**Background**

Spraying contractors treat small, steep or wet fields that a tractor cannot enter. They need a folding four-rotor crop-spraying drone that travels in a pickup and is worked by one person. The buyer makes metal and plastic components for farm machinery. It has no composite lay-up shop, and its assembly staff do no hand fitting.

**Goals**

- Carry 20 litres (20 kg) of liquid and hover fully loaded for 7.5 minutes.
- Weigh 31 kg with battery and an empty tank.
- Spray at least 10 L/min, with droplets adjustable from 75 to 250 µm.
- Fold and unfold without tools, with no more than 100 N at the hand. An unsecured arm must bar the start.
- Allow a battery change without tools, and let the tank lift out for cleaning.
- Show the liquid left, and sense obstacles all round by day and night.

**Constraints**

- 20,000 aircraft a year.
- Factory cost below US$3,800 without battery.
- Supply of 52.2 V nominal, to suit dealers' chargers. Hover at full load may draw 5.4 kW.
- Spread, rotor tips included: within 3.5 × 3.2 m, the width of a farm track's turning place.
- Folded: within 1,250 × 850 × 750 mm, the space behind a pickup's water tank.
- Any rotor may pull 250 N, and its whole load path must stand it.
- The liquid circuit must stand 2 bar.
- A level landing may load the legs with three times the take-off weight.
- Dust, sun, pesticide and a daily wash with a hose.

# The design

## What 51 kg in the air asks for

Aircraft and liquid make 51 kg, or 125 N a rotor in hover. Four rotors at 250 N give twice the weight, for gusts and braking. Hover takes 5.4 kW × 0.125 h = 675 Wh from the battery. A 13 Ah pack would hold 679 Wh at 52.2 V, and a full 7.5 minutes would end in a fall. The pack therefore has 16 Ah, or 835 Wh: the flight controller keeps the last 160 Wh, 1.8 minutes of hover at 5.4 kW, for landing. It weighs an estimated 7.1 kg, 1.3 kg more than 13 Ah would.

Rotor size decides the power. A 1,372 mm rotor sweeps 1.48 m², so ideal hover takes 125^1.5 / √(2 × 1.225 × 1.48) = 734 W, or 2.9 kW for four. The 5.4 kW budget then asks for 54 % overall efficiency.

| Choice | Taken | Weighed against it | Why that loses |
|---|---|---|---|
| Rotor | 1,372 mm | 1,100 mm | Ideal power rises by 1.25, to 6.7 kW at the same efficiency |
| Arm | Carbon tube, bought | Aluminium, same section | 0.55 kg instead of 0.315 kg, about 1 kg an aircraft |
| Blade | Moulded glass-filled nylon | Laid-up carbon | The buyer has no lay-up shop, and eight blades weigh on the cost |
| Body | Two end frames on two rails | Closed load-bearing shell | Openings for tank and battery would cut it between the arms |
| Spray | Spinning discs | Pressure nozzles | Their droplet size is tied to flow; a disc's speed is set separately |

## Direct drive at 250 N

Hover needs about 6.4 N m at 1,470 rpm. Torque follows thrust, so 250 N needs 12.8 N m at 2,080 rpm. The 48 rpm/V outrunner gives 8 N m continuously and 16 N m at peak, and would run at 2,500 rpm unloaded. At 0.2 N m/A, 12.8 N m takes 64 A from an 80 A controller. A reducer would add weight and wear for torque that we already have.

Two 6002 bearings carry the shaft, and a circlip below the lower one holds it against thrust. A spacer joins their inner rings, so pressing in the shaft does not load the balls.

## Four long arms in a narrow package

The motors stand 765 mm from the frame pads, while front and rear pads are only 556 mm apart lengthwise. Arms folded at one height would collide. The front pads therefore sit at 365 mm and the rear ones at 470 mm, and the fold pins lean 9°: front arms sink as they swing aft, then rear arms rise as they swing forward. Clips on the rails hold all four.

Spread, the front and rear rotor circles on each side clear each other by about 59 mm in plan, and their arms start 105 mm apart in height. A rotor more than 59 mm larger would overlap its neighbour in plan.

## Holding the fold rigid

At 250 N the tube carries 250 × 669 = 167 N m where it leaves its root. A 45/41 mm section has a modulus of 2,781 mm³, hence 60 MPa.

At the stop face the moment is 190 N m. Top edge and lower bush are about 49 mm apart, so the 8 mm pin takes some 3.9 kN, or 78 MPa in shear. A broad stop face beats a second pin, which would need two holes to line up at every unfolding.

An over-centre cam pulls the face shut. The turnbuckle is set until the lever takes 90 N, an estimated 2.5 kN in the link. The cam turns in a bronze saddle at 2,500 / (9.5 × 11.6) = 23 MPa. A detector in the lever's catch sees the lever only when it is shut, and bars the start otherwise.

## An open bay, and legs beside it

The rails are 30 × 60 mm extrusions with 1.8 mm sides. Their 5 mm flanges give an M5 screw about six turns of thread. A rear arm bends its rail with up to 250 × 800 = 200 N m at the 13 mm lead hole amidships, about 34 MPa.

The tank rests in three seats on load cells, which locate and weigh it. Three points cannot rock. A full tank weighs 22.8 kg and could fall on someone if only its weight held it, so a nylon latch under each rail hooks over a solid tab on the tank's side. The hooks stand 1.5 mm above their tabs and leave the cells free to weigh. Should the aircraft end on its back, each takes 112 N, about 22 MPa in its arm. A thumb pulls them open, one side after the other. The battery drops into flared guides that centre it before its contacts meet.

Each side's legs are one bent tube, 22 × 1.5 mm. Three times the expected weight puts 415 N on a leg; 135 mm of offset gives 121 MPa at the bracket, ignoring the cross brace's help.

## From tank to droplets

Two magnetically coupled pumps hang under the spout, each meant to give 6 L/min. They have no shaft seal for pesticide to attack. Each feeds twelve 1.8 mm jets above an 84 mm toothed disc. Flinging 6 L/min at 7,500 rpm takes 0.1 × 785 × 0.042² = 0.14 N m, the disc motor's rating. At 5 L/min each, the discs can reach about 9,000 rpm.

## Materials and processes at 20,000 a year

| Pieces | Material | Process | What it asks of the shape |
|---|---|---|---|
| End frames, forks, arm roots, motor castings, gear brackets | Aluminium A380 | Die casting and drilling; working faces of forks, roots and motor parts machined | Draft, open undersides, ribs |
| Rails | Aluminium 6061-T6 | Extrusion, sawn and drilled | One constant section |
| Legs, braces | Aluminium 6061-T6 | Bent or sawn tube | Bends in one plane |
| Blades, arm clips, tank latches, brace clamps, signal tray, atomisers | PA6-GF30 | Injection moulding | Even, cored walls |
| Nose and rear covers, belly pans | ASA | Injection moulding | 2 mm skins, slotted screw holes |
| Tank | HDPE | Blow moulding | Neck and spout cut to size afterwards; tabs pinched solid in the parting |
| Cap; pump housing; impellers | PP; PP-GF30; PPS-GF40 | Injection moulding | Cores and slides for the hollows |
| Cam plates | Sintered bronze | Pressing and sintering | Hollow formed in the press |
| Hinge shims | Stainless steel 304 | Stamping | Flat outline |
| Motor shafts | Stainless steel 303 | Turning and grinding | Round seats |

Motor kits, carbon tubes, battery, radars, cameras, load cells, pump motors and fasteners are bought.

## Wires through a moving joint

Hover at 5.4 kW draws 5,400 / 52.2 = 103 A; the estimated 6.3 kW draws 121 A. Each arm's leads to the body run inside its tube and through a 25 mm way in the frame. Loose turns in the tube pay out about 70 mm as the arm folds. The spray hose stays outside, tied under the rear arm, with a free loop at the hinge.

## Building it, and opening it again

Rails join the end frames first, then forks, seats, legs, boards, radar and camera. Arms are built on the bench, pinned on and their latches set. Covers, blades, tank, its latches and the battery follow. The staff do no hand fitting, yet each motor's end shim is chosen to suit its play and each turnbuckle is set: gauges that make both routine have yet to be designed. To clean the tank, the user removes the battery, unplugs the spray cable, pulls off two clipped hoses, thumbs the two latches open and lifts. An arm comes off by its hinge and latch pins once its leads, and a rear arm's hose, are disconnected.

## Where the brief is met, and where not

| Target | Verdict |
|---|---|
| 31 kg | Missed: estimated 36.4 kg |
| 7.5 min hover | Missed: 675 Wh / 6.3 kW, or about 6.4 min, at the resulting 56.4 kg, with the landing reserve kept |
| 5.4 kW | Missed: 5.4 × (56.4/51)^1.5 = 6.3 kW |
| 52.2 V | Met: 14 cells × 3.73 V = 52.2 V |
| 20 litres | To be tested by filling |
| Spread size | Met: 1,747 + 1,372 = 3,119 mm wide (limit 3,200), 2,800 mm long (limit 3,500) |
| Folded size | To be tested: estimated 1,100 × 732 × 675 mm |
| 10 L/min, droplets | To be tested: pumps meant to give 12 L/min together. 75 µm is in doubt: at 9,000 rpm Walton and Prewett's 3.8/ω × √(σ/ρD) gives water 118 µm, so faster discs and stronger disc motors must be worked out |
| 250 N a rotor | To be tested: motor torque suffices; against 160 MPa yield, end frames are estimated at up to 91 MPa, and the hinge pin bears on its fork with 3,900 / (8 × 3.8) = 128 MPa; stress in the blades' roots, warm and damp, and fatigue of the castings are still to be worked out |
| 2 bar; landing | To be tested, joints included |
| Folding by hand, 100 N | No tools needed; force to be tested: levers set to 90 N, clip forces unmeasured |
| Start barred | To be tested on every arm |
| Battery and tank removal | Battery met: thumb latch. Tank met: it lifts out once its cable and hoses are off and its two latches are thumbed open |
| Liquid left; obstacles | To be tested; a rear radar covers what tank and battery mask |
| Dust, sun, pesticide, washing | To be tested: boards lacquered, controllers gasketed, front belly vented |
| 20,000 a year | To be tested in a production run; tooling suits the volume |
| Cost | Not costed; castings, mouldings and nylon blades serve it, but the bought parts must be priced before release |

The excess mass is the main weakness: I accept cast frames and moulded blades for cost. For mass, power and hover time, 36.4 − 31 = 5.4 kg and the mass of the tank's thicker corners must come out, first from the end frames, with their stresses worked out anew. Failing that, would the buyer take 51 − 36.4 = 14.6 litres a flight, less the mass of those corners? One person must also load the aircraft: without its battery it still weighs 36.4 − 7.1 = 29.3 kg, over ISO 11228-1's 25 kg for one lifter, so the buyer must be asked about a ramp or hoist. The blown tank may thin to about 0.6 mm in its corners, so nothing seals on its blown inside. A split would spill pesticide on the user. A tank that can be dropped safely is thus missed: the corners must be blown thicker, to a wall that drop tests must settle. Gusts and rough landings must be tested too, since a full tank that tore free of its latches could fall on someone. Nylon blades are more flexible than carbon ones. Their root sections are full and their tips nose-heavy, but flutter must be tested before flight.

The model that follows has neither the thicker corners nor the lighter parts. The corners hold up its release; the mass must be settled before tools are cut.

design.py (build123d, millimetres) builds the pieces and their assembly, and ends with product, the parts list, where each made piece names the folder of its shop programs. Its other words: bodies: what moves as one, the first standing still; joins: how the copies of a body hold; joints: a tree, each at 0 in the pose drawn; stops: copies that meet at the end of a range; followers: pushed along until they touch; cables: drawn only; order: each copy with the way it comes from, and how far; show: about six seconds of the product at work; limbs: a latch, tab or flap that bends as part of its piece; carries: the load of its use; yearly: how many are made in a year; spec: the ratings, loads, sizes and flows of such a product; drives: what moves each axis; tools: tool points with their payload; balances: it walks, flies, swims or balances. Part 1 of 5:

FILE: design.py
"""Folding 20-litre spraying quadcopter. The nose points to -y, the aircraft's left is +x."""

import functools
import math
from collections import defaultdict, namedtuple

from build123d import *


# ---------------------------------------------------------------- arms and folds
# pad: where the arm's axis leaves the frame; roll leans the fold's pin; clip_y: where the folded arm is caught
Corner = namedtuple("Corner", "pad heading roll fold_side fold clip_y")
FRONT = Corner((205, -277, 365), -28.5, -9, 1, 119.5, 115)
REAR = Corner((224, 279, 470), 42, 9, -1, 134, -128)
DIHEDRAL = 2  # also the draft of the frames' walls
ARM_REACH = 765
TUBE_D, TUBE_WALL, GLUE_GAP, LEAD_IN = 45, 2, 0.35, 0.6  # the epoxy and the tube's glass ply keep the carbon off the aluminium
HARNESS_PORT, LEAD_PORT, FOOT_PORT, DETECTOR_PORT_X = (443, 42, 23), (695, 22, 14), 13, 113  # slots: place, length, width
HOSE_D, HOSE_ANGLE, HOSE_TIES = 12, 225, (200, 340, 485)  # the hose runs under a rear arm, clear of its clip

HINGE_AT, HINGE_D, BUSH_D, BUSH_L = (19, 34), 8, 10, 12
FORK_BASE, FORK_GAP, FORK_SPAN, FORK_L = 7, 56.4, 65, 54
FORK_SCREWS = [(u, v) for u in (-18, 18) for v in (-18, 18)]
FORK_DOWELS, DOWEL_D, DOWEL_L, CABLE_WAY = [(-36, 0), (32, 0)], 6, 3, 25
ROOT_W, ROOT_H, ROOT_BLOCK, ROOT_L, ROOT_FLOOR, ROOT_RIVET = 52, 54, 60, 96, 41, 80
SLEEVE_D, SHIM_T, SHIM_HOLE, BUSH_PROUD, RIVET_HOLE = 51, 1, BUSH_D + 0.1, 0.8, 4.1  # each shim sits on the end of its bush
SHIM_PLAN = [(10, 42, 7), (27, 42, 7), (52, 18, 3), (52, -1, 3), (10, -1, 3)]
LATCH_AT, LATCH_ROD, EYE_BOLT_L, LINK_STOP = (17, -39), 6, 20, 7.4
TURNBUCKLE_X, TURNBUCKLE_L, STUD_L = 14.4, 15, 40  # set until the lever takes 90 N, which pulls the link with 2.5 kN
BARREL_M, BARREL_D, BARREL_L, BARREL_E, BARREL_SLOT = 6, 12, 20, 10, 1.5
LATCH_PRESS, SHAFT_PRESS = 0.02, 0.03  # interference of the latch pin and the motor shaft
CAM_R, CAM_THROW, CAM_PAST, CAM_SLOT = 10, 3, 10, 7.2  # the cam shuts 10 degrees past dead centre
SADDLE_T, SADDLE_HOLLOW, SADDLE_W, SADDLE_LIP, LINK_POST = 4.8, 1.2, 20, 1.2, 40
LEVER_L, LEVER_W, LEVER_T, LEVER_OPEN, LINK_OPEN = 76, 30, 5, 90, 20
CATCH_X, CATCH_W, CATCH_T, CATCH_ROOT, CATCH_BARB, CATCH_OPEN = 135, 14, 1.5, 22, 1.4, 5
DETECTOR, DETECTOR_TAIL, DETECTOR_SCREW, DETECTOR_GAP = (20, 8, 7.4), 3.4, -6.5, 0.8

# ---------------------------------------------------------------- motor, from the tube's axis up
MOUNT_L, MOUNT_TOP, MOUNT_UNDER, MOUNT_FOOT, MOUNT_RIVET = 72, 28, -13, -36, -29
MOTOR_SCREWS = [(x, y) for x in (-16, 16) for y in (-28, 28)]
FOOT_SCREWS = [(-19, 0), (19, 0)]
STATOR_D, STATOR_BORE, STATOR_H, STATOR_Z, SLOTS, POLES = 100, 68, 33, 43, 36, 42
BASE_D, BASE_TOP, TOWER_D = 74, 74, 40
SHAFT_D, BEARING_D, BEARING_W, BEARING_Z = 15, 32, 9, (33, 65)  # seats for 6002 bearings
HUB_SEAT_D, SPACER_D = 16, 18  # the bell's seat passes over the bearings' seats; the spacer leads the press force past the balls
SEAT_D, END_SHIM = BEARING_D - 0.02, 0.5  # the shim is chosen to take up the shaft's end play
CIRCLIP_Z = BEARING_Z[0] - END_SHIM - 1
RING_D, RING_BORE, RING_Z = 112, 107, 41
BELL_Z, BELL_TOP, HUB_TOP, POST_TOP, POST_D, SPIGOT_H = 82, 87, 92, 101, 22, 4
PIVOT_R, PIVOT_BUSH, PIVOT_BUSH_L, WASHER_D, WASHER_T, CLAMP_T, CLAMP_W = 41, 12, 12, 24, 1.5, 4, 28
SPRING_D, SPRING_BORE, SPRING_T, SPRING_FREE = 25, 12.2, 0.7, 1.6  # squeezed to 1, it holds a blade with 580 N or 1 N m
COVER_D, COVER_EYE, COVER_POST_HOLE, COVER_DROP = 134, 50, 27, 5
FAN_H, FAN_VANES = 5, (30, 60, 120, 150)  # the cover stands off the bell on its vanes
COVER_SCREWS = [(0, -38), (0, 38)]
ROTOR_D, BLADE_EYE, BLADE_ROOT_T, BLADE_SWING = 1372, 36, 8, 145
NOSE_TAPER, ROOT_TAPER, TIP_TAPER = 0.5, 0.2, 3  # against flutter the sections are full at the root and nose-heavy at the tip
# from the pivot: station, leading edge, trailing edge, thickness, pitch angle; thinned toward the tip
BLADE_ROWS = [(16, 15, -15, 5, 0), (55, 22, -23, 5.4, 6), (90, 30, -33, 5.4, 16), (135, 34, -39, 5.4, 18), (200, 33, -38, 5.4, 16), (300, 30, -33, 5.4, 13),
              (400, 26, -28, 5.4, 10.5), (500, 21, -24, 5, 9), (580, 17, -20, 4, 8), (ROTOR_D / 2 - PIVOT_R, 13, -17, 3, 7)]
PLUG_T, PLUG_L, LIGHT_D, LIGHT_SCREWS = 2.5, 14, 32, [(0, -16), (0, 16)]
GUARD_L, GUARD_W, GUARD_TIP, GUARD_EYE, GUARD_TOP, GUARD_LOW, RETAINER_D = 170, 134, 54, 50, 24, -46, 65

# ---------------------------------------------------------------- speed controller; z is outward from the tube's axis
ESC_AT, ESC_L, ESC_W, ESC_SEAT, ESC_ROOF, ESC_FINS, ESC_WALL = 595, 135, 53, 27, 45, 54, 2.5
ESC_SCREWS = [(x, y) for x in (-62, 62) for y in (-22, 22)]
ESC_BOARD, ESC_BOARD_SCREWS, ESC_PAD_T, ESC_PLUG_W = (112, 44, 1.6), [(-49.5, -18), (36, 17), (36, -18)], 1, 28
ESC_PIN_X, ESC_PIN_D, ESC_SUPPLY_PINS, ESC_PHASE_PINS = 48.5, 3.4, (6, -6), (10, 0, -10)
CAN_H, CANS_X, CANS_Y, CAN_BAY = 12.5, (-38.5, -27.3, -16.1), (-13.6, 0, 13.6), (36, 43)  # link capacitors on the board's back
PIN_TAIL, TAIL_BAY, FET_PAD, CASE_SEAL, SEAL_SQUEEZE = 1.5, (13, 30, 3.5), (-6, 43), 1, 0.25

# ---------------------------------------------------------------- frame
CAST_WALL, PAD_WALL, SHELL = 3, 7, 2
COVE, WIDE_COVE, RIB_COVE, SHUT_OFF = 1, 1.5, 0.8, 3.5  # inside corners of mouldings; the lean where steel shuts on steel
RAIL_X, RAIL_W, RAIL_H, RAIL_SIDE, RAIL_FLANGE, RAIL_Y = 195, 30, 60, 1.8, 5, (-225, 227)
FRONT_LOW, FRONT_DECK, REAR_LOW, REAR_DECK = 320, 410, 420, 517
RAIL_TOP = FRONT_DECK + RAIL_H
RAIL_FRONT_SCREWS, RAIL_REAR_SCREWS, RAIL_SEAT = (-128, -162, -196), (193, 206, 219), 5
EAR_Y, EAR_HALF, FIN_X, FIN_Y, REAR_RIB_LOW = 126, RAIL_W / 2 + 2.2 + CAST_WALL, 15.4, 186, 484
FRONT_WALL_Y, NOSE_WALL_Y, BAY_Y, TAIL_WALL_Y, REAR_WALL_Y = -366, -356, (-110, 230), 334, 344
LIGHT_WALL = 2  # the walls toward the bay and these panels of the decks carry little
FRONT_PANEL, REAR_PANEL = [(76, -346), (76, -304), (102, -286), (102, -226)], [(165, 252), (165, 294), (126, 306), (112, 324)]
SPRUE_AT, SPRUE_HOLE, SPREADER_D, DECK_RIB_H = (0, -302), 25, 14, 6  # the front frame's sprue is drilled out under the avionics
BOSS_H, SHORT_BOSS, PAN_H, PAN_GAP = 10, 6, 13, 0.3
FRONT_WINDOWS, REAR_WINDOWS = [(165, -262, 38), (125, -322, 38)], [(160, 308, 14)]  # x, y, diameter
FORK_TIE, FORK_GUSSET, FORK_RIB_T = [(214, -251), (166, -210)], [(189, -298), (136, -290)], 4.8  # ribs behind a front fork
CROSS_RIB_H, CROSS_HAUNCH, FORK_TIE_H = 32, 120, 48  # the rib from fork to fork deepens toward its ends, where the ties meet it
FRONT_PAN_SCREWS, REAR_PAN_SCREWS = [(162, -140), (60, -335)], [(112, 252), (152, 326)]
NOSE_SCREWS, TAIL_SCREWS = [(160, -335), (118, -252)], [(108, 288), (198, 280)]
WELL_SLOT = (5.6, 4.5)  # the screws' slots lie along each cover and take up the scatter of its shrinkage
CLIP_W, CLIP_FOOT, CLIP_SCREWS = 20, 4, (-15, 15)
CLIP_JAWS, CLIP_LIP = {FRONT: 5.8, REAR: 5.4}, 68.5  # they hold the folded arms at a tilt of 40 degrees
TANK_LATCH_W, TANK_LATCH_T, TANK_LATCH_ROOT, TANK_HOOK, TANK_LATCH_OPEN = 20, 3, 9, 60, 5  # the hook's depth under the rail
LATCH_TAB_X, LATCH_TAB_TOP = RAIL_X - 19, FRONT_DECK - TANK_HOOK - 1.5  # the gap leaves the load cells free to weigh

# ---------------------------------------------------------------- landing gear
SKID_X, SKID_Z, SPLAY, LEG_D, LEG_WALL, LEG_BEND = 260, 15, 17.5, 22, 1.5, 80
LEG_OFF, LEG_GRIP, GEAR_PLATE = 15, 28, 5  # the leg's axis off the wall; half the socket's length
GEAR_SCREWS = [(-21, -10), (21, -10), (-21, 10), (21, 10)]
BRACE_D, BRACE_Z, BRACE_GAP, TEE_L, TEE_BOLT, TEE_WALL, TEE_SLIT = 18, 190, 18, 48, 36, 3, 1
PAD_L, PAD_Y = 60, (-284, 266)

# ---------------------------------------------------------------- covers and tank: facets as (x, y, z, azimuth, elevation of the normal)
NOSE_LOW, NOSE_TOP, NOSE_ROUND = 335, 506, 9
LAMP_FACET, STEREO_FACET = (138, -413, 441, -75, 28), (0, -415, 484, -90, 14)
NOSE = [(0, -205, 410, 90, 3), (224, -220, 410, 0, 4), (220, -325, 410, -22, 6), (188, -402, 410, -62, 4), (0, -440, 410, -90, 3),
        (0, -205, 492, -90, 83), (221, -300, 450, -12, 45), LAMP_FACET, (0, -439, 435, -90, 40)]
PLINTH = [STEREO_FACET, (74, -400, 480, -8, 28), (0, -277, 490, 90, 10), (70, -295, 490, 45, 25), (0, -345, NOSE_TOP, 0, 90)]
NOSE_NOTCH = [(0, -272, 490, -90, -4), (72, -240, 490, -25, -4)]
NOSE_SWEEP = [(200, -212, 490, -82, -3)]
CHIN = [(140, -450, 345, -75, 4), (140, -450, 352, -75, 55), (117, -442, 345, 195, 8), (164, -432, 345, 15, 8), (140, -405, 345, 105, 4), (140, -420, 375, 0, 90)]
SEAM_X, SEAM_Y, SEAM_W, SEAM_DEPTH = 98, -388, 1.2, 0.4
TAIL_TOP, TAIL_ROUND = 548, 6
TAIL_WING = [(76, 280, 517, 180, 20), (150, 254, 517, -90, 12), (232, 275, 517, -30, 12), (205, 330, 517, 42, 22), (150, 360, 517, 90, 22),
             (95, 340, 517, 140, 20), (150, 300, TAIL_TOP, 0, 90)]
TAIL_MIDDLE = [(0, 257, 517, -90, 6), (115, 290, 517, 0, 6), (0, 330, 517, 90, 6), (0, 290, 532, 0, 90)]
TAIL_RIDGE = [(0, 298, 532, -90, 15), (120, 320, 517, 0, 6), (0, 337, 517, 90, 12), (0, 320, 544, 0, 90)]

CELL_H = 18  # the tank's rear corners and its front step lie in seats on three load cells
CELL_Y, CELL_FRONT_Y, CELL_SCREWS, CELL_T = 82, -159, (-66, -52), 10
CELL_PORT_Y, CELL_FRONT_PORT = CELL_Y - 92, (-49, -187)
SEAT_T, SEAT_H, SEAT_FLANK, SEAT_PLAY, SEAT_PITCH, SEAT_SINK, SEAT_HEADING, SEAT_SPREAD = 4, 20, 60, 0.4, 15, 9.4, 30, 23
TANK_SEAT, TANK_STEP, TANK_TOP, TANK_LOW, TANK_WALL, FILLER_Y = RAIL_TOP + CELL_H, FRONT_DECK + CELL_H, 592, 180, 3, 10
TANK_UPPER = [(226, FILLER_Y, 520, -3, 0), (226, FILLER_Y, 520, SEAT_HEADING - SEAT_SPREAD, 0), (0, -226, 520, -90, 6), (190, -205, 520, -45, 5), (0, 130, 520, 90, 4),
              (191, 112, 516, SEAT_HEADING + SEAT_SPREAD, 4), (0, FILLER_Y, TANK_TOP, -90, 86), (0, FILLER_Y, TANK_TOP, 90, 86), (0, -220, 542, -90, 52), (226, FILLER_Y, 540, -4, 50),
              (226, FILLER_Y, 540, 2, 50), (0, 0, TANK_SEAT, 0, -90), (0, -196, TANK_SEAT, -90, -42)]
TANK_NOTCH = [(0, 100, 520, -90, 0), (136, 112, 520, -35, 0)]
TANK_WAIST = [(177, FILLER_Y, 470, -2, 0), (177, FILLER_Y, 470, 8, 0), (0, -172, 470, -90, -2), (0, 82, 470, 90, -2), (0, 0, TANK_STEP, 0, -90),
              (177, FILLER_Y, 453, -2, -55), (177, FILLER_Y, 453, 2, -55), (0, 0, 530, 0, 90)]
TANK_LOWER = [(126, FILLER_Y, 430, -4, -3), (126, FILLER_Y, 430, 4, -3), (0, -92, 430, -90, -11), (0, 60, 430, 90, -1), (0, 0, TANK_LOW, 0, -90),
              (80, FILLER_Y, TANK_LOW, 0, -48), (0, 0, 475, 0, 90)]
TANK_FLUTE = [(70, -64, 380, 90, 11), (92, -70, 330, 35, 6), (48, -70, 330, 145, 6), (70, -75, 385, 90, 55), (70, -45, 250, 90, -40)]
TANK_ROUNDS, TANK_BLEND = {"upper": 22, "waist": 12, "lower": 18, "flute": 8}, 7
NECK_D, NECK_TOP, NECK_PITCH, NECK_STARTS, NECK_RIDGE, CAP_LOW, CAP_WALL = 142, TANK_TOP + 24, 8, 4, 3.5, TANK_TOP + 4, 3
NECK_BORE, NECK_DEPTH, SIEVE_REBATE, SIEVE_T, TANK_STOCK = 136.4, 45, (138.6, 1.5), 0.7, 0.4  # the neck and the spout are cut to size after blowing
SPOUT_D, SPOUT_LOW, SPOUT_BORE, SPOUT_RING, STRAINER_RIM = 40, TANK_LOW - 22, 24.5, (39, 3), 2
SPOUT_LEAD, SPOUT_TAPER, SPOUT_ROUNDS = 3.5, 17, (0.5, 3)  # lead-in for the O-ring, ISO 3601-2
TAB_X, TAB_Z, TAB_W, GAUGE_AT, GAUGE_D = 42, TANK_LOW - 7.5, 20, (60, -14), 16
GASKET_T, GASKET_BORE, GASKET_SQUEEZE = 3.5, 132, 1.5  # sponge: about 80 N and 4 N m close the cap

# ---------------------------------------------------------------- pumps and atomisers
PUMP_SEAT, VOLUTE_D, VOLUTE_X, PUMP_L, PUMP_EAR, PUMP_WALL = 24, 50, (26, 52), 88, 29, 3
PUMP_Z = SPOUT_LOW - STRAINER_RIM - PUMP_SEAT
OUTLET_AT, OUTLET_D, OUTLET_L, PUMP_BOSS, PUMP_BOSSES = (38, 13), 12, 42, 32, [(-12, -24), (12, -24)]
IMPELLER_D, IMPELLER_H, SPINDLE_D, SPINDLE_FLAT = 38, 12, 6, 2.4
LANCE_D, LANCE_LOW, LANCE_BOLT, FLANGE_T = 26, -160, -148, 4
ATOMISER_D, ATOMISER_LOW, ATOMISER_EAR, DISC_D, DISC_TEETH = 40, -200, 23.5, 84, 48
FEED_H, FEED_X, FEED_EYE, FEED_SEAL, JETS, JET_D, JET_R = 15, -34, 10, 1, 12, 1.8, 9  # the jets take 0.13 bar at 6 L/min
HOSE_TAIL, HOSE_END_D, HOSE_GRIP = 10, 13.5, 10

# ---------------------------------------------------------------- electrics
RADAR_Y, RADAR_D, RADAR_Z, HEIGHT = -345, 108, 478, 640
RADAR_SCREWS = [(x, y) for x in (-28, 28) for y in (-18, 18)]
HAT_T, HAT_HALF, HAT_FOOT, HAT_Y, HAT_SCREWS = 2, 72, 98, (-27, 39), [(88, 3), (88, 27)]  # radar bracket
AVIONICS_Y, AVIONICS, AVIONICS_SCREWS = -315, (96, 58, 22), [(54, -12), (54, 18)]
MODULE, MODULE_Y, MODULE_PITCH, MODULE_SCREWS = (76, 58, 18), -158, 98, [(-33, -24), (33, 24)]
TRAY_Y, TRAY, TRAY_SCREWS, TRAY_POST = -266, (240, 76, 13), [(126, -29), (126, 29)], 9
SIGNAL_BOARD, SIGNAL_SCREWS = (232, 68, 1.6), [(-88, -28), (-22, 28), (22, 28), (82, -28), (-110, 3), (110, 3)]
SIGNAL_SOCKETS = {"rear radar": (-105, 21), "arm 2": (-86, 23), "detector 2": (-68, 23), "load": (-42, 22), "detector 1": (42, 23), "arm 1": (63, 23),
                  "spray": (96, 20), "avionics": (0, 22), "lamp 2": (-104, -14), "trunk 2": (-71, -6), "radar": (-37, -6), "converter": (6, -10),
                  "trunk 1": (61, -9), "lamp 1": (99, -14)}
POWER_Y, POWER_T, POWER_SCREWS = 290, 3, [(136, -26), (56, 32)]  # seen from below, so y runs forward
POWER_PLAN = [(143, -34), (143, -18), (104, 13), (72, 13), (62, 40)]
POWER_SOCKETS = {"front": (19, -16), "rear": (57, -16), "trunk": (92, 0), "detector": (92, -23), "arm": (116, -18)}
POWER_PIN_D, POWER_POLES, BLADE_PINS, BLADES_X = 4, (5.5, -5.5), (4, -4), (18, -18, 26, -26, 34, -34)
ROUND_SOCKET, SQUARE_SOCKET, POWER_SOCKET, CONVERTER = (14, 22), (22, 20, 24), (18, 32, 28), (62, 40, 13)
POWER_PLUG, LEAD_PLUG, PLUG_WAY = (22, 12), (8, 12), 12  # each plug passes every bore on its lead's way, the power plug first
BATTERY, BATTERY_Y, BATTERY_Z, SOCKET_Y, SOCKET, SOCKET_TOP = (260, 114, 262), 168, 336, 278, (92, 20), 538
GUIDE_Y, GUIDE_DEPTH, GUIDE_IN, GUIDE_HALF, GUIDE_SCREWS = 158, 60, 62, 22, (-16, 16)
GUIDE_FLARE, GUIDE_MOUTH, GUIDE_PLAY, SOCKET_SCREWS = 12, 24, 0.2, (-54, 54)
PACK_LATCH_AT, PACK_LATCH_SCREWS, PACK_LATCH_OPEN = (63, 242), (11, 27), 3.2
PACK_LATCH_W, PACK_LATCH_T, PACK_LATCH_FOOT, PACK_LATCH_ROOT, PACK_BARB = 22, 2.4, 3.4, 6.4, 3
LAMP, LAMP_SCREWS, STEREO_BASE, STEREO_EYE, STEREO_SCREWS = (70, 30, 9.5), (-22, 22), 84, 15, (-22, 22)
CAMERA_Z, CAMERA_AXIS, CAMERA_SCREWS = 372, (-20, 60), (-22, 22)  # the tilt axis: below and ahead of its screws
RTK_AT, RTK_D, RTK_H = REAR_WINDOWS[0][:2], 42, 78
REAR_RADAR, REAR_RADAR_Y, REAR_RADAR_SCREWS = (112, 66, 40), 308, (-36, 36)

COARSE = {3: 0.5, 4: 0.7, 5: 0.8, 6: 1, 8: 1.25}
CLEAR = {3: 3.4, 4: 4.5, 5: 5.5, 8: 8.4}
PILOT = {2.9: 2.4, 4.2: 3.4}


# ================================================================ helpers
def tan(angle):
    return math.tan(math.radians(angle))


def polar(r, angle):
    return r * math.cos(math.radians(angle)), r * math.sin(math.radians(angle))


def pairs(points):
    """The points, each mirrored across x = 0 as well."""
    return [(side * x, *rest) for x, *rest in points for side in (1, -1)]


def in_line(values):
    return [(v, 0) for v in values]


def whole(half):
    """An outline from its half at +x."""
    return half + [(-x, *rest) for x, *rest in reversed(half)]


def outline(points, radius=0):
    """A face through the points; a third number is that corner's own radius."""
    turn = sum(a[0] * b[1] - a[1] * b[0] for a, b in zip(points, points[1:] + points[:1]))
    with BuildSketch() as sketch:
        Polygon(*[p[:2] for p in (points if turn > 0 else points[::-1])], align=None)
        for x, y, *own in points:
            if r := (own[0] if own else radius):
                fillet(sketch.vertices().sort_by_distance((x, y, 0))[0], r)
    return sketch.sketch.face()


def oblong(x0, x1, y0, y1, radius=0):
    return outline([(x0, y0), (x1, y0), (x1, y1), (x0, y1)], radius)


def stadium(length, width, angle=0):
    with BuildSketch() as sketch:
        SlotOverall(length, width, rotation=angle)
    return sketch.sketch.face()


def inset(points, walls):
    """A counter-clockwise outline with each edge moved in by its wall."""
    lines, corners = [], []
    for a, b, wall in zip(points, points[1:] + points[:1], walls):
        n = Vector(a[1] - b[1], b[0] - a[0]).normalized()
        lines.append((n, n.dot(Vector(*a)) + wall))
    for (m, c), (n, d) in zip(lines[-1:] + lines, lines):
        det = m.X * n.Y - m.Y * n.X
        corners.append(((c * n.Y - d * m.Y) / det, (m.X * d - n.X * c) / det))
    return corners


def drafted(face, z0, z1, angle=0, on=Plane.XY):
    """The face at z0, drawn to z1 and narrowing by the draft angle."""
    way = Vector(0, 0, abs(z1 - z0))
    solid = Solid.extrude_taper(face, way, angle) if angle else Solid.extrude(face, way)
    return on.location * Pos(0, 0, z0) * (solid if z1 > z0 else solid.mirror(Plane.XY))


def both_ways(face, high, angle, on=Plane.XY):
    return drafted(face, 0, high, angle, on) + drafted(face, 0, -high, angle, on)


def slab(length, width, z0, z1, radius=0, angle=0, at=(0, 0)):
    return Pos(*at) * drafted(oblong(-length / 2, length / 2, -width / 2, width / 2, radius), z0, z1, angle)


def rod(d, a, b, angle=0):
    """A round bar of diameter d at a, narrowing toward b by the draft angle."""
    run = Vector(b) - Vector(a)
    plane = Plane(a, z_dir=run)
    return Solid.make_cone(d / 2, d / 2 - run.length * tan(angle), run.length, plane) if angle else Solid.make_cylinder(d / 2, run.length, plane)


def peg(d, z0, z1, angle=0, at=(0, 0)):
    return rod(d, (*at, z0), (*at, z1), angle)


def edges_at(shape, z):
    """The edges that lie at that height."""
    return shape.edges().filter_by(lambda edge: all(abs(p.Z - z) < 0.001 for p in edge.positions([0, 0.3, 1])))


def roots(shape, z):
    """The edges round whatever stands on the floor at that height."""
    floors = shape.faces().filter_by(Plane.XY).filter_by_position(Axis.Z, z - 0.001, z + 0.001)
    return [edge for floor in floors for wire in floor.inner_wires() for edge in wire.edges()]


def rounded(solid, z, radius):
    return solid.fillet(radius, edges_at(solid, z))


def blended(body, feature, radius, mode=Mode.ADD):
    """The body with a feature added or taken away, and a fillet where the two meet."""
    with BuildPart() as part:
        add(body)
        add(feature, mode=mode)
        fillet(new_edges(body, feature, combined=part.part), radius)
    return part.part


def turned(profile, radius=0):
    """A body of revolution about z from (r, z) corners."""
    return Solid.revolve(Plane.XZ * outline(profile, radius), 360, Axis.Z)


def footed(post, z):
    """A boss or rib that stands at height z, with a rounded root and a pad that is sunk in the floor."""
    size, middle = post.bounding_box().size, post.bounding_box().center()
    with BuildPart() as boss:
        add([post, slab(size.X + 2 * COVE, size.Y + 2 * COVE, z, z + math.copysign(0.5, z - middle.Z), at=(middle.X, middle.Y))])
        fillet(roots(boss, z), RIB_COVE)
    return boss.part


def facet(x, y, z, azimuth, elevation):
    level, rise = polar(1, elevation)
    return Plane((x, y, z), x_dir=(*polar(1, azimuth + 90), 0), z_dir=(*polar(level, azimuth), rise))


def both_sides(facets):
    return facets + [(-x, y, z, 180 - azimuth, elevation) for x, y, z, azimuth, elevation in facets if x]


def hull(facets, radius, wall=0):
    """The body behind the facets with every edge blended, or the room inside its wall."""
    kernel = Solid.make_box(700, 1100, 700, Plane((-350, -550, 50)))
    for row in facets:
        kernel = kernel.split(facet(*row).offset(-radius), Keep.BOTTOM)
    return kernel.offset_3d(None, radius - wall, kind=Kind.ARC)


# tap: the thread's depth, with d its nominal size; sink: a countersink's diameter
Drill = namedtuple("Drill", "at along d depth tap sink ream pitch", defaults=(0, 0, False, 0))
DOWN, UP = (0, 0, -1), (0, 0, 1)


def point(place, *at):
    return (place * Pos(*at)).position


def way(place, *along):
    return point(place, *along) - place.position


def drills(place, spots, d, depth, **more):
    """Holes into the xy face of a place."""
    return [Drill(point(place, x, y, 0), way(place, *DOWN), d, depth, **more) for x, y in spots]


def core_size(hole):
    return round(hole.d - (hole.pitch or COARSE[hole.d]), 2) if hole.tap else hole.d


def drilled(holes):
    """What the drill, tap and countersink take out."""
    cuts = []
    for hole in holes:
        r, core = hole.d / 2, core_size(hole) / 2
        mouth = [(hole.sink / 2, -2), (hole.sink / 2, 0), (r, hole.sink / 2 - r)] if hole.sink else [(r, -2)]
        thread = [(r, hole.tap), (core, hole.tap)] if hole.tap else []
        cuts.append(Plane(hole.at, z_dir=hole.along).location * turned([(0, -2), *mouth, *thread, (core, hole.depth), (0, hole.depth + 0.6 * core)]))
    return cuts


# ================================================================ where things stand
def arm_place(corner, side):
    """x along the tube, z along the motor's shaft."""
    x, y, z = corner.pad
    return Pos(side * x, y, z) * Rot(Z=corner.heading if side > 0 else 180 - corner.heading) * Rot(Y=-DIHEDRAL)


def fold_place(corner, side):
    """x along the tube, z along the fold's pin, y toward the side that the arm folds to."""
    hand = corner.fold_side * side
    return arm_place(corner, side) * Rot(X=hand * corner.roll + (0 if hand > 0 else 180))


def fork_place(corner, side):
    return fold_place(corner, side) * Plane.YZ.location


def wall_place(corner, x, y, z):
    """On a frame's front or rear wall, with z out of it and y up."""
    out = math.copysign(1, y)
    return facet(x, y + out * (corner.pad[2] - z) * tan(DIHEDRAL), z, 90 * out, DIHEDRAL).location


def leg_place(corner, side, z):
    """On a leg's axis at height z, parallel to the frame's wall."""
    y = FRONT_WALL_Y if corner is FRONT else REAR_WALL_Y
    return wall_place(corner, side * (SKID_X - (z - SKID_Z) * tan(SPLAY)), y, z - polar(LEG_OFF, DIHEDRAL)[1]) * Pos(0, 0, LEG_OFF)


def gear_place(corner, side):
    return leg_place(corner, side, corner.pad[2]) * Rot(Z=side * corner.fold_side * SPLAY) * Pos(0, 0, -LEG_OFF)


def tee_place(corner, side):
    """x along the brace, toward the middle."""
    return leg_place(corner, side, BRACE_Z) * Rot(Y=180 if side * corner.fold_side > 0 else 0)


def hoop_place(side):
    return Pos(side * SKID_X, 0, SKID_Z) * Rot(Y=-side * SPLAY)


def on_pad(corner, along):
    dx, dy = polar(along, corner.heading + 90)
    return corner.pad[0] + dx, corner.pad[1] + dy


def folded_axis(corner):
    """x and z of the folded left arm at its clip."""
    arm = fold_place(corner, 1) * Pos(*HINGE_AT) * Rot(Z=corner.fold) * Pos(*HINGE_AT).inverse()
    run = way(arm, 1, 0, 0)
    at = arm.position + run * ((corner.clip_y - arm.position.Y) / run.Y)
    return at.X, at.Z


SIDES, FLIP = (1, -1), Rot(X=180)
CAMERA_PLACE = wall_place(FRONT, 0, NOSE_WALL_Y, CAMERA_Z)
FRONT_BOSS_Z, REAR_BOSS_Z = FRONT_DECK - CAST_WALL - BOSS_H, REAR_DECK - CAST_WALL - BOSS_H
FRONT_PLAN = whole([(98, NOSE_WALL_Y), (108, FRONT_WALL_Y), (181, FRONT_WALL_Y), on_pad(FRONT, -58), on_pad(FRONT, 48), (216, -215), (216, BAY_Y[0])])
REAR_PLAN = whole([(240, BAY_Y[1]), on_pad(REAR, -48), on_pad(REAR, 87.5), (80, REAR_WALL_Y), (70, TAIL_WALL_Y)])
REAR_PLAN = [(x, min(y, REAR_WALL_Y)) for x, y in REAR_PLAN]
MODULE_PLACES = [Pos(k * MODULE_PITCH, MODULE_Y, FRONT_BOSS_Z) * FLIP for k in (-1, 0, 1)]
TRAY_PLACE = Pos(0, TRAY_Y, FRONT_BOSS_Z) * Rot(Y=180)
POWER_PLACE = Pos(0, POWER_Y, REAR_BOSS_Z) * FLIP
FRONT_CELL = Pos(SEAT_PITCH / 2, CELL_FRONT_Y, FRONT_DECK)
BRACE_L = 2 * (tee_place(FRONT, 1).position.X - BRACE_GAP)
CAM_AT = (ROOT_BLOCK + SADDLE_T - SADDLE_HOLLOW + CAM_R, LATCH_AT[1] - polar(CAM_THROW, CAM_PAST)[1])
BARREL_X = CAM_AT[0] + polar(CAM_THROW, CAM_PAST)[0]
LEVER_REST = -CAM_AT[1] - LEVER_T / 2  # the shut lever's underside, from the tube's axis


# ================================================================ frame
def tub(plan, thick, bay, panel, corner, low, deck):
    """Outside and room of an end frame, which is open underneath. thick: the edges of its half that carry forks and legs; bay: x and y where its light wall ends."""
    flare, count = (corner.pad[2] - low) * tan(DIHEDRAL), len(plan)
    walls = [PAD_WALL if k in thick or count - 2 - k in thick else CAST_WALL for k in range(count)]
    outer = drafted(outline(inset(plan, [-flare] * count), 8), low, deck, DIHEDRAL)
    room = drafted(outline(inset(plan, [w - flare for w in walls]), 5.5), low, deck - CAST_WALL, DIHEDRAL)
    (x, y), inward = bay, math.copysign(1, bay[1])
    recess = outline(whole([(x, y + inward * (LIGHT_WALL - flare)), (x + 24, y + inward * (LIGHT_WALL + 8 - flare))]))
    pockets = [drafted(recess, low, deck - 2 * CAST_WALL, DIHEDRAL), drafted(outline(whole(panel), 6), deck - CAST_WALL, deck - LIGHT_WALL, 70)]
    return rounded(outer, deck, 3), rounded(room, deck - CAST_WALL, 1.5) + pockets


def deck_holes(deck, below, above):
    """Blind threads in the bosses under a deck, and threads through it from above; spots are (x, y, size)."""
    return ([Drill((x, y, deck - CAST_WALL - BOSS_H), UP, d, 10, tap=8.5) for x, y, d in below]
            + [Drill((x, y, deck), DOWN, d, 13, tap=11) for x, y, d in above])


def deck_bosses(deck, below, above):
    under = deck - CAST_WALL
    return [peg(d + 4.5, under + 1.5, under - high, 3, (x, y)) for spots, high in ((below, BOSS_H), (above, SHORT_BOSS)) for x, y, d in spots]


def rib(a, b, thick, profile):
    """A drafted rib on the line from a to b. profile: (distance from a, z), starting with its root."""
    run, heights = Vector(*b) - Vector(*a), [z for _, z, *_ in profile]
    tip = max(heights, key=lambda z: abs(z - heights[0]))
    wall = drafted(oblong(-5, run.length + 5, -thick / 2, thick / 2), heights[0], tip, 1)
    return Plane(a, x_dir=run).location * (wall & drafted(outline(profile), -thick, thick, on=Plane.XZ))


def corner_holes(corner):
    """Threads and cable ways for the forks and gear brackets of one end frame."""
    holes = []
    for side in SIDES:
        fork = fork_place(corner, side)
        holes += drills(fork, FORK_SCREWS, 5, 10.5, tap=9) + drills(fork, [(0, 0)], CABLE_WAY, 8) + drills(fork, FORK_DOWELS, DOWEL_D + 0.1, DOWEL_L + 0.5, sink=DOWEL_D + 1)
        holes += drills(gear_place(corner, side), GEAR_SCREWS + [(0, 0)], 5, 10.5, tap=9)
    return holes


FRONT_BELOW = ([(x, y, 4) for x, y in pairs(FRONT_PAN_SCREWS)] + [(x, TRAY_Y + y, 4) for x, y in pairs(TRAY_SCREWS)]
               + [(*tuple(point(place, x, y, 0))[:2], 3) for place in MODULE_PLACES for x, y in MODULE_SCREWS])
FRONT_ABOVE = ([(x, y, 4) for x, y in pairs(NOSE_SCREWS)] + [(x, RADAR_Y + y, 4) for x, y in pairs(HAT_SCREWS)]
               + [(x, AVIONICS_Y + y, 3) for x, y in pairs(AVIONICS_SCREWS)] + [(x + SEAT_PITCH / 2, CELL_FRONT_Y, 5) for x in CELL_SCREWS])
FRONT_HOLES = (corner_holes(FRONT) + deck_holes(FRONT_DECK, FRONT_BELOW, FRONT_ABOVE)
               + drills(Pos(0, 0, FRONT_DECK), pairs([(RAIL_X, y) for y in RAIL_FRONT_SCREWS]), CLEAR[5], RAIL_SEAT + 1)
               + drills(CAMERA_PLACE, [(x, 0) for x in CAMERA_SCREWS], 3, 6, tap=4.5) + drills(CAMERA_PLACE, [(0, 0)], PLUG_WAY, 4)
               + [Drill((*CELL_FRONT_PORT, FRONT_DECK), DOWN, 14, 4), Drill((*SPRUE_AT, FRONT_DECK + DECK_RIB_H), DOWN, SPRUE_HOLE, DECK_RIB_H + 4)])
REAR_BELOW = [(x, y, 4) for x, y in pairs(REAR_PAN_SCREWS)] + [(x, POWER_Y - y, 4) for x, y in pairs(POWER_SCREWS)]
REAR_ABOVE = [(x, y, 4) for x, y in pairs(TAIL_SCREWS)] + [(PACK_LATCH_AT[0] + x, PACK_LATCH_AT[1], 4) for x in PACK_LATCH_SCREWS]
EAR_HOLES = [*RAIL_REAR_SCREWS, *(GUIDE_Y + y for y in GUIDE_SCREWS)]
REAR_HOLES = (corner_holes(REAR) + deck_holes(REAR_DECK, REAR_BELOW, REAR_ABOVE) + drills(Pos(0, SOCKET_Y, REAR_DECK), in_line(SOCKET_SCREWS), CLEAR[4], CAST_WALL + 1)
              + drills(Pos(0, 0, RAIL_TOP + RAIL_SEAT), pairs([(RAIL_X, y) for y in EAR_HOLES]), CLEAR[5], RAIL_SEAT + 1))


@functools.cache
def front_tub():
    return tub(FRONT_PLAN, (1, 2, 3), (RAIL_X - RAIL_W / 2, BAY_Y[0]), FRONT_PANEL, FRONT, FRONT_LOW, FRONT_DECK)


def front_frame_casting():
    outer, room = front_tub()
    with BuildPart() as frame:
        add(outer)
        add(room, mode=Mode.SUBTRACT)
        top, span = FRONT_DECK - 1, 427
        half = [(0, top), (0, FRONT_LOW + 25), (4, FRONT_LOW + 25), (CROSS_HAUNCH, top - CROSS_RIB_H, 60)]
        add(rib((-span / 2, -210), (span / 2, -210), 4.6, half + [(span - x, *rest) for x, *rest in reversed(half)]))  # from fork to fork
        for ends, deep in ((FORK_TIE, FORK_TIE_H), (FORK_GUSSET, 6)):  # on both sides of the fork's screws
            length = math.dist(*ends)
            brace = rib(*ends, FORK_RIB_T, [(0, top), (0, FRONT_LOW + 6), (10, FRONT_LOW + 6), (length, top - deep), (length, top)])
            add([brace, brace.mirror(Plane.YZ)])
        add([slab(32, 122, top, FRONT_DECK - RAIL_SEAT, 4, 3, spot) for spot in pairs([(RAIL_X + 2, -174)])])  # under the rails
        add([slab(4, 88, FRONT_DECK - 1, FRONT_DECK + DECK_RIB_H, 1.5, 3, (x, -164)) for x in (-150, -115, -80, 80, 115, 150)])
        add(deck_bosses(FRONT_DECK, FRONT_BELOW, FRONT_ABOVE))
        add([peg(d + 0.3, FRONT_DECK - 4, FRONT_DECK + 1, 2, (x, y)) for x, y, d in pairs(FRONT_WINDOWS)], mode=Mode.SUBTRACT)
        add(peg(SPREADER_D, FRONT_DECK - 4, FRONT_DECK + 1, 3, SPRUE_AT), mode=Mode.SUBTRACT)
    return frame.part


def make_front_frame():
    with BuildPart() as frame:
        add(front_frame_casting())
        add(drilled(FRONT_HOLES), mode=Mode.SUBTRACT)
    return frame.part


@functools.cache
def rear_tub():
    return tub(REAR_PLAN, (0, 1, 2), (RAIL_X - RAIL_W, BAY_Y[1]), REAR_PANEL, REAR, REAR_LOW, REAR_DECK)


def over_rails(half, end, top):
    """The ears, or the channels in them. Both end in one leaning face, on which the die's halves shut."""
    mouth = facet(0, EAR_Y, REAR_LOW, -90, SHUT_OFF)
    return [drafted(oblong(x - half, x + half, EAR_Y - 10, end), REAR_LOW, top, DIHEDRAL).split(mouth, Keep.BOTTOM) for x in (-RAIL_X, RAIL_X)]


def rail_channels():
    return over_rails(EAR_HALF - CAST_WALL, BAY_Y[1] + 10, RAIL_TOP)


def rear_frame_casting():
    outer, room = rear_tub()
    lines, wall, top, roof = [x for x, in pairs([(RAIL_X - FIN_X,), (RAIL_X + FIN_X,)])], BAY_Y[1] + 3, REAR_DECK - 1, RAIL_TOP + RAIL_SEAT
    with BuildPart() as frame:
        add(outer)
        add(over_rails(EAR_HALF, BAY_Y[1] + 8, roof))
        add([room, *rail_channels()], mode=Mode.SUBTRACT)
        for x in lines:  # fins on the ears and ribs under the deck lead the arms' moment to the rails
            end = REAR.pad[1] + (REAR.pad[0] - abs(x) - PAD_WALL) / tan(REAR.heading)
            add(rib((x, FIN_Y), (x, wall), 4.6, [(0, roof), (wall - FIN_Y, roof), (wall - FIN_Y, top - 2), (wall - FIN_Y - 3, top - 2)]))
            add(slab(5.4, end - wall, top, REAR_RIB_LOW, angle=1, at=(x, (wall + end) / 2)))
        add([slab(24, 12, top, REAR_LOW, angle=1, at=spot) & outer for spot in pairs([(RAIL_X + 29, wall - 1)])])  # backs the wall beside the forks
        add(deck_bosses(REAR_DECK, REAR_BELOW, REAR_ABOVE))
        add([peg(d + 0.3, REAR_DECK - 4, REAR_DECK + 1, 2, (x, y)) for x, y, d in pairs(REAR_WINDOWS)], mode=Mode.SUBTRACT)
        add(slab(SOCKET[0] + 3, SOCKET[1] + 3, REAR_DECK - 4, REAR_DECK + 1, 4, 4, (0, SOCKET_Y)), mode=Mode.SUBTRACT)
    return frame.part


def make_rear_frame():
    with BuildPart() as frame:
        add(rear_frame_casting())
        add(drilled(REAR_HOLES), mode=Mode.SUBTRACT)
    return frame.part


RAIL_TOP_HOLES = [*EAR_HOLES, *(CELL_Y + y for y in CELL_SCREWS), *(REAR.clip_y + y for y in CLIP_SCREWS)]
RAIL_LOW_HOLES = [*RAIL_FRONT_SCREWS, *(FRONT.clip_y + y for y in CLIP_SCREWS), *(FILLER_Y + y for y in CLIP_SCREWS)]
RAIL_HOLES = [Drill((0, y, RAIL_H), DOWN, 5, 9, tap=7) for y in RAIL_TOP_HOLES] + [Drill((0, y, 0), UP, 5, 9, tap=7) for y in RAIL_LOW_HOLES]
RAIL_HOLES += [Drill((0, CELL_PORT_Y, RAIL_H), DOWN, FOOT_PORT, 6)]


def rail_section():
    with BuildSketch() as section:
        RectangleRounded(RAIL_W, RAIL_H, 4)
        RectangleRounded(RAIL_W - 2 * RAIL_SIDE, RAIL_H - 2 * RAIL_FLANGE, 3, mode=Mode.SUBTRACT)
    return section.sketch.face()


def make_rail():
    with BuildPart() as rail:
        extrude(Pos(0, RAIL_Y[0], RAIL_H / 2) * (Plane.XZ * rail_section()), RAIL_Y[1] - RAIL_Y[0], dir=(0, 1, 0))
        add(drilled(RAIL_HOLES), mode=Mode.SUBTRACT)
    return rail.part


def clip_holes(up):
    return [Drill((0, up * CLIP_FOOT, z), (0, -up, 0), CLEAR[5], CLIP_FOOT + 1) for z in CLIP_SCREWS]


def jaw_middle(corner):
    x, z = folded_axis(corner)
    return x - RAIL_X + 0.38, z - (RAIL_TOP if corner is REAR else FRONT_DECK)


def clip_moulding(corner, up):
    """A foot on the rail, a ribbed strut and a jaw that snaps over the folded arm. x is outward, y up, z along the rail."""
    grip, jaw, (cx, cy) = TUBE_D / 2 + 0.4, CLIP_JAWS[corner], jaw_middle(corner)

    def on_jaw(r, angle):
        dx, dy = polar(r, up * angle)
        return cx + dx, cy + dy

    strut = [(-13, up * 1), (RAIL_W / 2 + 12 * (up > 0), up * 1), on_jaw(grip + 1, 263), on_jaw(grip + 1, 200)] + [(36, 15), (-13, 9)] * (up > 0)
    pocket = outline(inset(strut[::up], [3] * len(strut)), 0.8)
    with BuildPart() as clip:
        add(both_ways(outline(strut), CLIP_W / 2 - 2, 1))
        add([drafted(pocket, end * CLIP_W / 2, end * 1.6, 1) for end in SIDES], mode=Mode.SUBTRACT)
        add(both_ways(oblong(-RAIL_W / 2, RAIL_W / 2, *sorted((0, up * CLIP_FOOT))), 21, 0.6))
        for end in (CLIP_W / 2, -CLIP_W / 2):
            add(peg(2 * (grip + jaw), 0, end, 1, (cx, cy)))
            add(peg(2 * grip, 0, 1.1 * end, -10, (cx, cy)), mode=Mode.SUBTRACT)
            add(drafted(outline([(cx, cy), on_jaw(60, -82), on_jaw(60, 0), on_jaw(60, CLIP_LIP)]), end, 0, 2), mode=Mode.SUBTRACT)  # the jaw's mouth
            add(peg(jaw + 0.5, 0, end, 6, on_jaw(grip + jaw / 2 + 0.2, CLIP_LIP)))
    return clip.part


def make_upper_clip():
    with BuildPart() as clip:
        add(clip_moulding(REAR, 1))
        add(drilled(clip_holes(1)), mode=Mode.SUBTRACT)
    return clip.part


def make_lower_clip():
    with BuildPart() as clip:
        add(clip_moulding(FRONT, -1))
        add(drilled(clip_holes(-1)), mode=Mode.SUBTRACT)
    return clip.part


def tank_latch_moulding():
    """A foot under the rail, and a spring arm that hooks over the tank's tab; a thumb pulls its tail outward. x is outward, y up, z along the rail."""
    back, hook = -RAIL_W / 2 - 2, -TANK_HOOK
    front = back + TANK_LATCH_T
    arm = [(back, -0.5, 1.5), (front + 3, -0.5), (front + 3, -3), (front, -7, 2), (front, hook), (front + 4, hook - 24, 1), (back + 4, hook - 24, 1),
           (back, hook, 0.8), (back - 5.5, hook), (back - 5.5, hook + 1), (back, hook + 10)]
    with BuildPart() as latch:
        add(both_ways(outline(arm), TANK_LATCH_W / 2, 0.5))
        add(both_ways(oblong(-RAIL_W / 2, RAIL_W / 2, -CLIP_FOOT, 0), 21, 0.6))
        add([Pos(back - 0.2, hook + 4.5) * drafted(stadium(4.4, 1.8, 80), end * TANK_LATCH_W / 2, 0, 1) for end in SIDES], mode=Mode.SUBTRACT)  # cores the hook
    return latch.part


def make_tank_latch():
    with BuildPart() as latch:
        add(tank_latch_moulding())
        add(drilled(clip_holes(-1)), mode=Mode.SUBTRACT)
    return latch.part


def guide_pocket(wall=0, inner=-GUIDE_IN - 15):
    """A flared mouth over sides that are parallel but for their draft. The open side leans for the mould's shut-off."""
    floor, throat, half, back = 3 - GUIDE_DEPTH, 3 - GUIDE_MOUTH, GUIDE_HALF - 3 + wall, wall - EAR_HALF - 3
    with BuildPart() as pocket:
        for z, flare in ((floor - wall, 0), (throat, 0), (3, GUIDE_FLARE)):
            lean = (3 - z) * tan(0.6)
            add(Pos(0, 0, z) * oblong(inner + (3 - z) * tan(SHUT_OFF), back - lean, lean - half - flare, half + flare - lean))
        loft(ruled=True)
        fillet(pocket.edges().filter_by_position(Axis.X, inner + 2, 0) - edges_at(pocket, 3) - edges_at(pocket, throat), WIDE_COVE + wall)
    return pocket.part


def make_battery_guide():
    """A pocket that hangs inside the rear frame's ear. It has centred the battery's lug 20 mm before the contacts meet."""
    with BuildPart() as guide:
        add(guide_pocket(2.8, -GUIDE_IN))
        add(drafted(oblong(-GUIDE_IN + 8, RAIL_W / 2, -GUIDE_HALF - 4, GUIDE_HALF + 4, 3), 3, 0, 2))
        fillet(edges_at(guide, 0).sort_by(Axis.X)[0], WIDE_COVE)
        add(guide_pocket(), mode=Mode.SUBTRACT)
        add([peg(CLEAR[5], 3, 0, at=(0, y)) for y in GUIDE_SCREWS], mode=Mode.SUBTRACT)
    return guide.part


PACK_NOSE_HALF, PACK_NOSE_TOP = 62, BATTERY_Z + BATTERY[2] - 10
PACK_LATCH_HOLES = [Drill((x, PACK_LATCH_FOOT, 0), (0, -1, 0), CLEAR[4], PACK_LATCH_FOOT + 1) for x in PACK_LATCH_SCREWS]


def battery_latch_moulding():
    """A spring arm on the deck that clicks over the battery's nose; a thumb pushes it aside. x is outward, y up."""
    t, hook, tip = PACK_LATCH_T, PACK_NOSE_TOP - REAR_DECK + 0.4, PACK_NOSE_HALF - PACK_LATCH_AT[0] - PACK_BARB
    arm = [(0, 0, 6), (34, 0), (34, PACK_LATCH_FOOT), (t, PACK_LATCH_FOOT, 3), (t, hook + 8), (t + 4, hook + 28, 1), (t + 1.2, hook + 28, 1), (tip, hook + 1), (tip, hook), (0, hook)]
    with BuildPart() as latch:
        add(both_ways(outline(arm), PACK_LATCH_W / 2, 0.5))
        add([Pos(-0.2, hook + 4) * drafted(stadium(4.4, 1.8, 80), end * PACK_LATCH_W / 2, 0, 1) for end in SIDES], mode=Mode.SUBTRACT)  # cores the hook
    return latch.part


def make_battery_latch():
    with BuildPart() as latch:
        add(battery_latch_moulding())
        add(drilled(PACK_LATCH_HOLES), mode=Mode.SUBTRACT)
    return latch.part


def seat_plan(spread, reach, back, end):
    """A flank's line at that reach, and what lies behind it."""
    nose = reach / polar(1, spread)[0]
    return outline([(-back, -end), (nose - end * tan(spread), -end), *[(nose, 0)] * bool(spread), (nose - end * tan(spread), end), (-back, end)])


def flank_reach(radius, z):
    return (radius + SEAT_PLAY) * tan(SEAT_FLANK / 2) + z / tan(SEAT_FLANK)


def seat_room(radius, spread, length, holes):
    """The room for the tank, and the countersunk screw holes."""
    with BuildPart() as room:
        loft([Pos(0, 0, z) * seat_plan(spread, flank_reach(radius, z), 20 + z / 10, length / 2 + 5 + z / 10) for z in (0, SEAT_H)])
        fillet(edges_at(room, 0).filter_by_position(Axis.X, 0, length), SEAT_T / 2)
        with Locations(*holes):
            add(turned([(0, -SEAT_T), (CLEAR[4] / 2, -SEAT_T), (CLEAR[4] / 2, (CLEAR[4] - SEAT_SINK) / 2), (SEAT_SINK / 2, 0), (0, 0)]))
    return room.part


def tank_seat(radius, spread, length, holes):
    """A floor with a flank that cradles a rounded edge of the tank, or two that meet at its corner. x points at the flank, the origin lies under the round's centre."""
    skin = SEAT_T / polar(1, SEAT_FLANK)[1]
    with BuildPart() as seat:
        loft([Pos(0, 0, z) * seat_plan(spread, flank_reach(radius, z) + skin, 14 + z * tan(1), length / 2 + z * tan(1)) for z in (-SEAT_T, SEAT_H)])
        add(seat_room(radius, spread, length, holes), mode=Mode.SUBTRACT)
    return seat.part


CORNER_SEAT = (TANK_ROUNDS["upper"], SEAT_SPREAD, 42, [(0, 0), *(polar(SEAT_PITCH, side * (90 + SEAT_HEADING)) for side in SIDES)])
FRONT_SEAT = (TANK_ROUNDS["waist"], 0, 44, [(0, side * SEAT_PITCH / 2) for side in SIDES])


def make_corner_seat():
    """Fits either side; each uses the middle hole and one other."""
    return tank_seat(*CORNER_SEAT)


def make_front_seat():
    return tank_seat(*FRONT_SEAT)


# ================================================================ covers
def wells(spots, mouth, floor, wall):
    """The tapered shafts that sunk screws stand in, grown by the wall."""
    end = floor + math.copysign(SHELL - wall, mouth - floor)
    shafts = [peg(10 + 2 * wall, end, mouth, -1, spot) for spot in pairs(spots)]
    return shafts if wall else [rounded(shaft, end, COVE) for shaft in shafts]


def with_wells(skin, spots, mouth, floor, wall):
    """A cover's outside less its wells, or its room with their roots rounded."""
    for well in wells(spots, mouth, floor, wall):
        skin = blended(skin, well, COVE, Mode.SUBTRACT) if wall == SHELL else skin - well
    return skin


def well_slots(spots, z):
    return [Pos(*spot) * drafted(stadium(*WELL_SLOT), z - 3, z + 3) for spot in pairs(spots)]

@functools.cache
def nose_skin(wall=0):
    chin = hull(CHIN, 5, wall).split(Plane.XY.offset(NOSE_LOW - 10))
    body = hull(both_sides(NOSE), NOSE_ROUND, wall)
    for feature in (hull(both_sides(PLINTH), NOSE_ROUND, wall).split(Plane.XY.offset(436)), chin, chin.mirror(Plane.YZ)):
        body = body + feature if wall else blended(body, feature, COVE)
    for facets, radius in ((NOSE_SWEEP, WIDE_COVE), (NOSE_NOTCH, COVE)):
        cut = hull(both_sides(facets), 12, -wall)
        body = blended(body, cut, radius, Mode.SUBTRACT) if wall == SHELL else body - cut
    with BuildPart() as skin:
        add(with_wells(body, NOSE_SCREWS, 520, FRONT_DECK, wall))
        split(bisect_by=Plane.XY.offset(NOSE_LOW - wall))
    return skin.part


def nose_trims():
    """What the skirt leaves free: frame and forks, rails, camera."""
    low, rim = NOSE_LOW - 5, FRONT_DECK
    return [drafted(outline([(-392, low, 0), (-378, rim, 14), (-150, rim, 0), (-150, low, 0)]), -260, 260, on=Plane.YZ),
            drafted(outline(whole([(92, low, 0), (70, 392, 10)])), 400, 470, on=Plane.XZ),
            *[slab(RAIL_W + 9.5, 38.5, rim - 1, RAIL_TOP + 1, angle=SHUT_OFF, at=(x, -205)) for x in (-RAIL_X, RAIL_X)]]


LAMP_PLACES = [facet(*row).location for row in both_sides([LAMP_FACET])]
STEREO_PLACE = facet(*STEREO_FACET).location
NOSE_HOLES = drills(STEREO_PLACE, pairs([(STEREO_BASE / 2, 0)]), STEREO_EYE + 0.5, 3) + drills(STEREO_PLACE, in_line(STEREO_SCREWS), CLEAR[3], 3)
NOSE_HOLES += [hole for place in LAMP_PLACES for hole in drills(place, [(0, 0)], PLUG_WAY, 3) + drills(place, in_line(LAMP_SCREWS), CLEAR[3], 3)]


def nose_seams():
    """Shallow seams behind the lamps and beside the radar's plinth."""
    x, y = SEAM_X + SEAM_W, SEAM_Y + SEAM_W
    line = drafted(outline([(SEAM_X, SEAM_Y), (240, SEAM_Y), (240, y), (x, y), (x, -190), (SEAM_X, -190)]), NOSE_LOW - 1, NOSE_TOP)
    return [side - nose_skin(SEAM_DEPTH) for side in (line, line.mirror(Plane.YZ))]


def nose_cover_moulding():
    with BuildPart() as cover:
        add(nose_skin())
        add(nose_seams(), mode=Mode.SUBTRACT)
        add(nose_skin(SHELL), mode=Mode.SUBTRACT)
        add(nose_trims(), mode=Mode.SUBTRACT)
        add([peg(RADAR_D + 2, 495, 520, at=(0, RADAR_Y)), *well_slots(NOSE_SCREWS, FRONT_DECK)], mode=Mode.SUBTRACT)
    return cover.part


def make_nose_cover():
    with BuildPart() as cover:
        add(nose_cover_moulding())
        add(drilled(NOSE_HOLES), mode=Mode.SUBTRACT)
    return cover.part


@functools.cache
def tail_skin(wall=0):
    wing = hull(TAIL_WING, TAIL_ROUND, wall)
    bodies = [*(hull(both_sides(rows), TAIL_ROUND, wall) for rows in (TAIL_MIDDLE, TAIL_RIDGE)), wing, wing.mirror(Plane.YZ)]
    skin, *features = (body.split(Plane.XY.offset(REAR_DECK - wall)) for body in bodies)
    for feature in features:
        skin = skin + feature if wall else blended(skin, feature, WIDE_COVE if feature is features[0] else COVE)
    return with_wells(skin, TAIL_SCREWS, TAIL_TOP + 2, REAR_DECK, wall)


def make_rear_cover():
    with BuildPart() as cover:
        add(tail_skin())
        add(tail_skin(SHELL), mode=Mode.SUBTRACT)
        add(slab(SOCKET[0] + 1.5, SOCKET[1] + 1.5, 525, 535, 4, at=(0, SOCKET_Y)), mode=Mode.SUBTRACT)
        add([peg(12.5, TAIL_TOP - 4, TAIL_TOP + 1, at=spot) for spot in pairs([RTK_AT])] + well_slots(TAIL_SCREWS, REAR_DECK), mode=Mode.SUBTRACT)
    return cover.part


SOCKET_SEAL, SOCKET_GRIP, TAIL_FLAT = (SOCKET[0] + 10, SOCKET[1] + 8, 3), 0.3, TAIL_MIDDLE[-1][2]
SEAL_OUTLINES = [whole([(length / 2 - less, less - width / 2, r), (length / 2 - less, width / 2 - less, r)]) for (length, width, *_), less, r in ((SOCKET_SEAL, 0, 6), (SOCKET, SOCKET_GRIP, 3))]


def make_socket_seal():
    """A collar, bonded to the rear cover and stretched over the battery's socket."""
    with BuildPart() as seal:
        with BuildSketch():
            add(outline(SEAL_OUTLINES[0]))
            add(outline(SEAL_OUTLINES[1]), mode=Mode.SUBTRACT)
        extrude(amount=SOCKET_SEAL[2])
    return seal.part


def pan_skin(plan, corner, top, wall=0):
    flare = (corner.pad[2] - top) * tan(DIHEDRAL)
    skin = drafted(outline(inset(plan, [wall - flare] * len(plan)), 11 - wall), top, top - PAN_H + wall, 12)
    return skin.fillet(4 - wall, skin.edges().group_by(Axis.Z)[0])


def pan(plan, corner, top, spots, floor, ports):
    """A shallow tray under an end frame, on four hollow posts."""
    low = top - PAN_H
    with BuildPart() as tray:
        add(pan_skin(plan, corner, top))
        add(pan_skin(plan, corner, top, SHELL), mode=Mode.SUBTRACT)
        split(bisect_by=Plane.XY.offset(top - PAN_GAP), keep=Keep.BOTTOM)
        add(wells(spots, low + 1, floor, SHELL))
        fillet(roots(tray, low + SHELL), COVE)
        add(wells(spots, low - 1, floor, 0) + well_slots(spots, floor), mode=Mode.SUBTRACT)
        add([drafted(face, low - 1, low + SHELL + 1) for face in ports], mode=Mode.SUBTRACT)
    return tray.part


FRONT_PAN = (FRONT_PLAN, FRONT, FRONT_LOW, FRONT_PAN_SCREWS, FRONT_BOSS_Z)
REAR_PAN = (REAR_PLAN, REAR, REAR_LOW, REAR_PAN_SCREWS, REAR_BOSS_Z)
SPRAY_PORT, BELLY_PORT = (-96, -190), 18


def make_front_belly():
    vents = [Pos(x, MODULE_Y) * stadium(60, 4, 90) for x in range(-48, 49, 12)]  # under the sealed modules, behind the frame's cross rib
    return pan(*FRONT_PAN, [Pos(*SPRAY_PORT) * Face(Wire.make_circle(BELLY_PORT / 2)), *vents])


def make_rear_belly():
    round_holes = [(x, REAR_RADAR_Y, CLEAR[4]) for x in REAR_RADAR_SCREWS] + [(0, REAR_RADAR_Y - 16, PLUG_WAY)]
    return pan(*REAR_PAN, [Pos(x, y) * Face(Wire.make_circle(d / 2)) for x, y, d in round_holes])


# ================================================================ landing gear
GEAR_BOSS = LEG_OFF + LEG_D / 2 + 2
GEAR_HOLES = (drills(Pos(0, 0, GEAR_PLATE), GEAR_SCREWS, CLEAR[5], 6) + [Drill((0, LEG_GRIP, LEG_OFF), (0, -1, 0), LEG_D + 0.25, 2 * LEG_GRIP + 2)]
              + drills(Pos(0, 0, GEAR_BOSS), [(0, 0)], CLEAR[5], GEAR_BOSS + 1))


def gear_cores():
    return [rod(LEG_D - 2, (0, 0, LEG_OFF), (0, end * (LEG_GRIP + 8), LEG_OFF), -1.5) for end in SIDES]
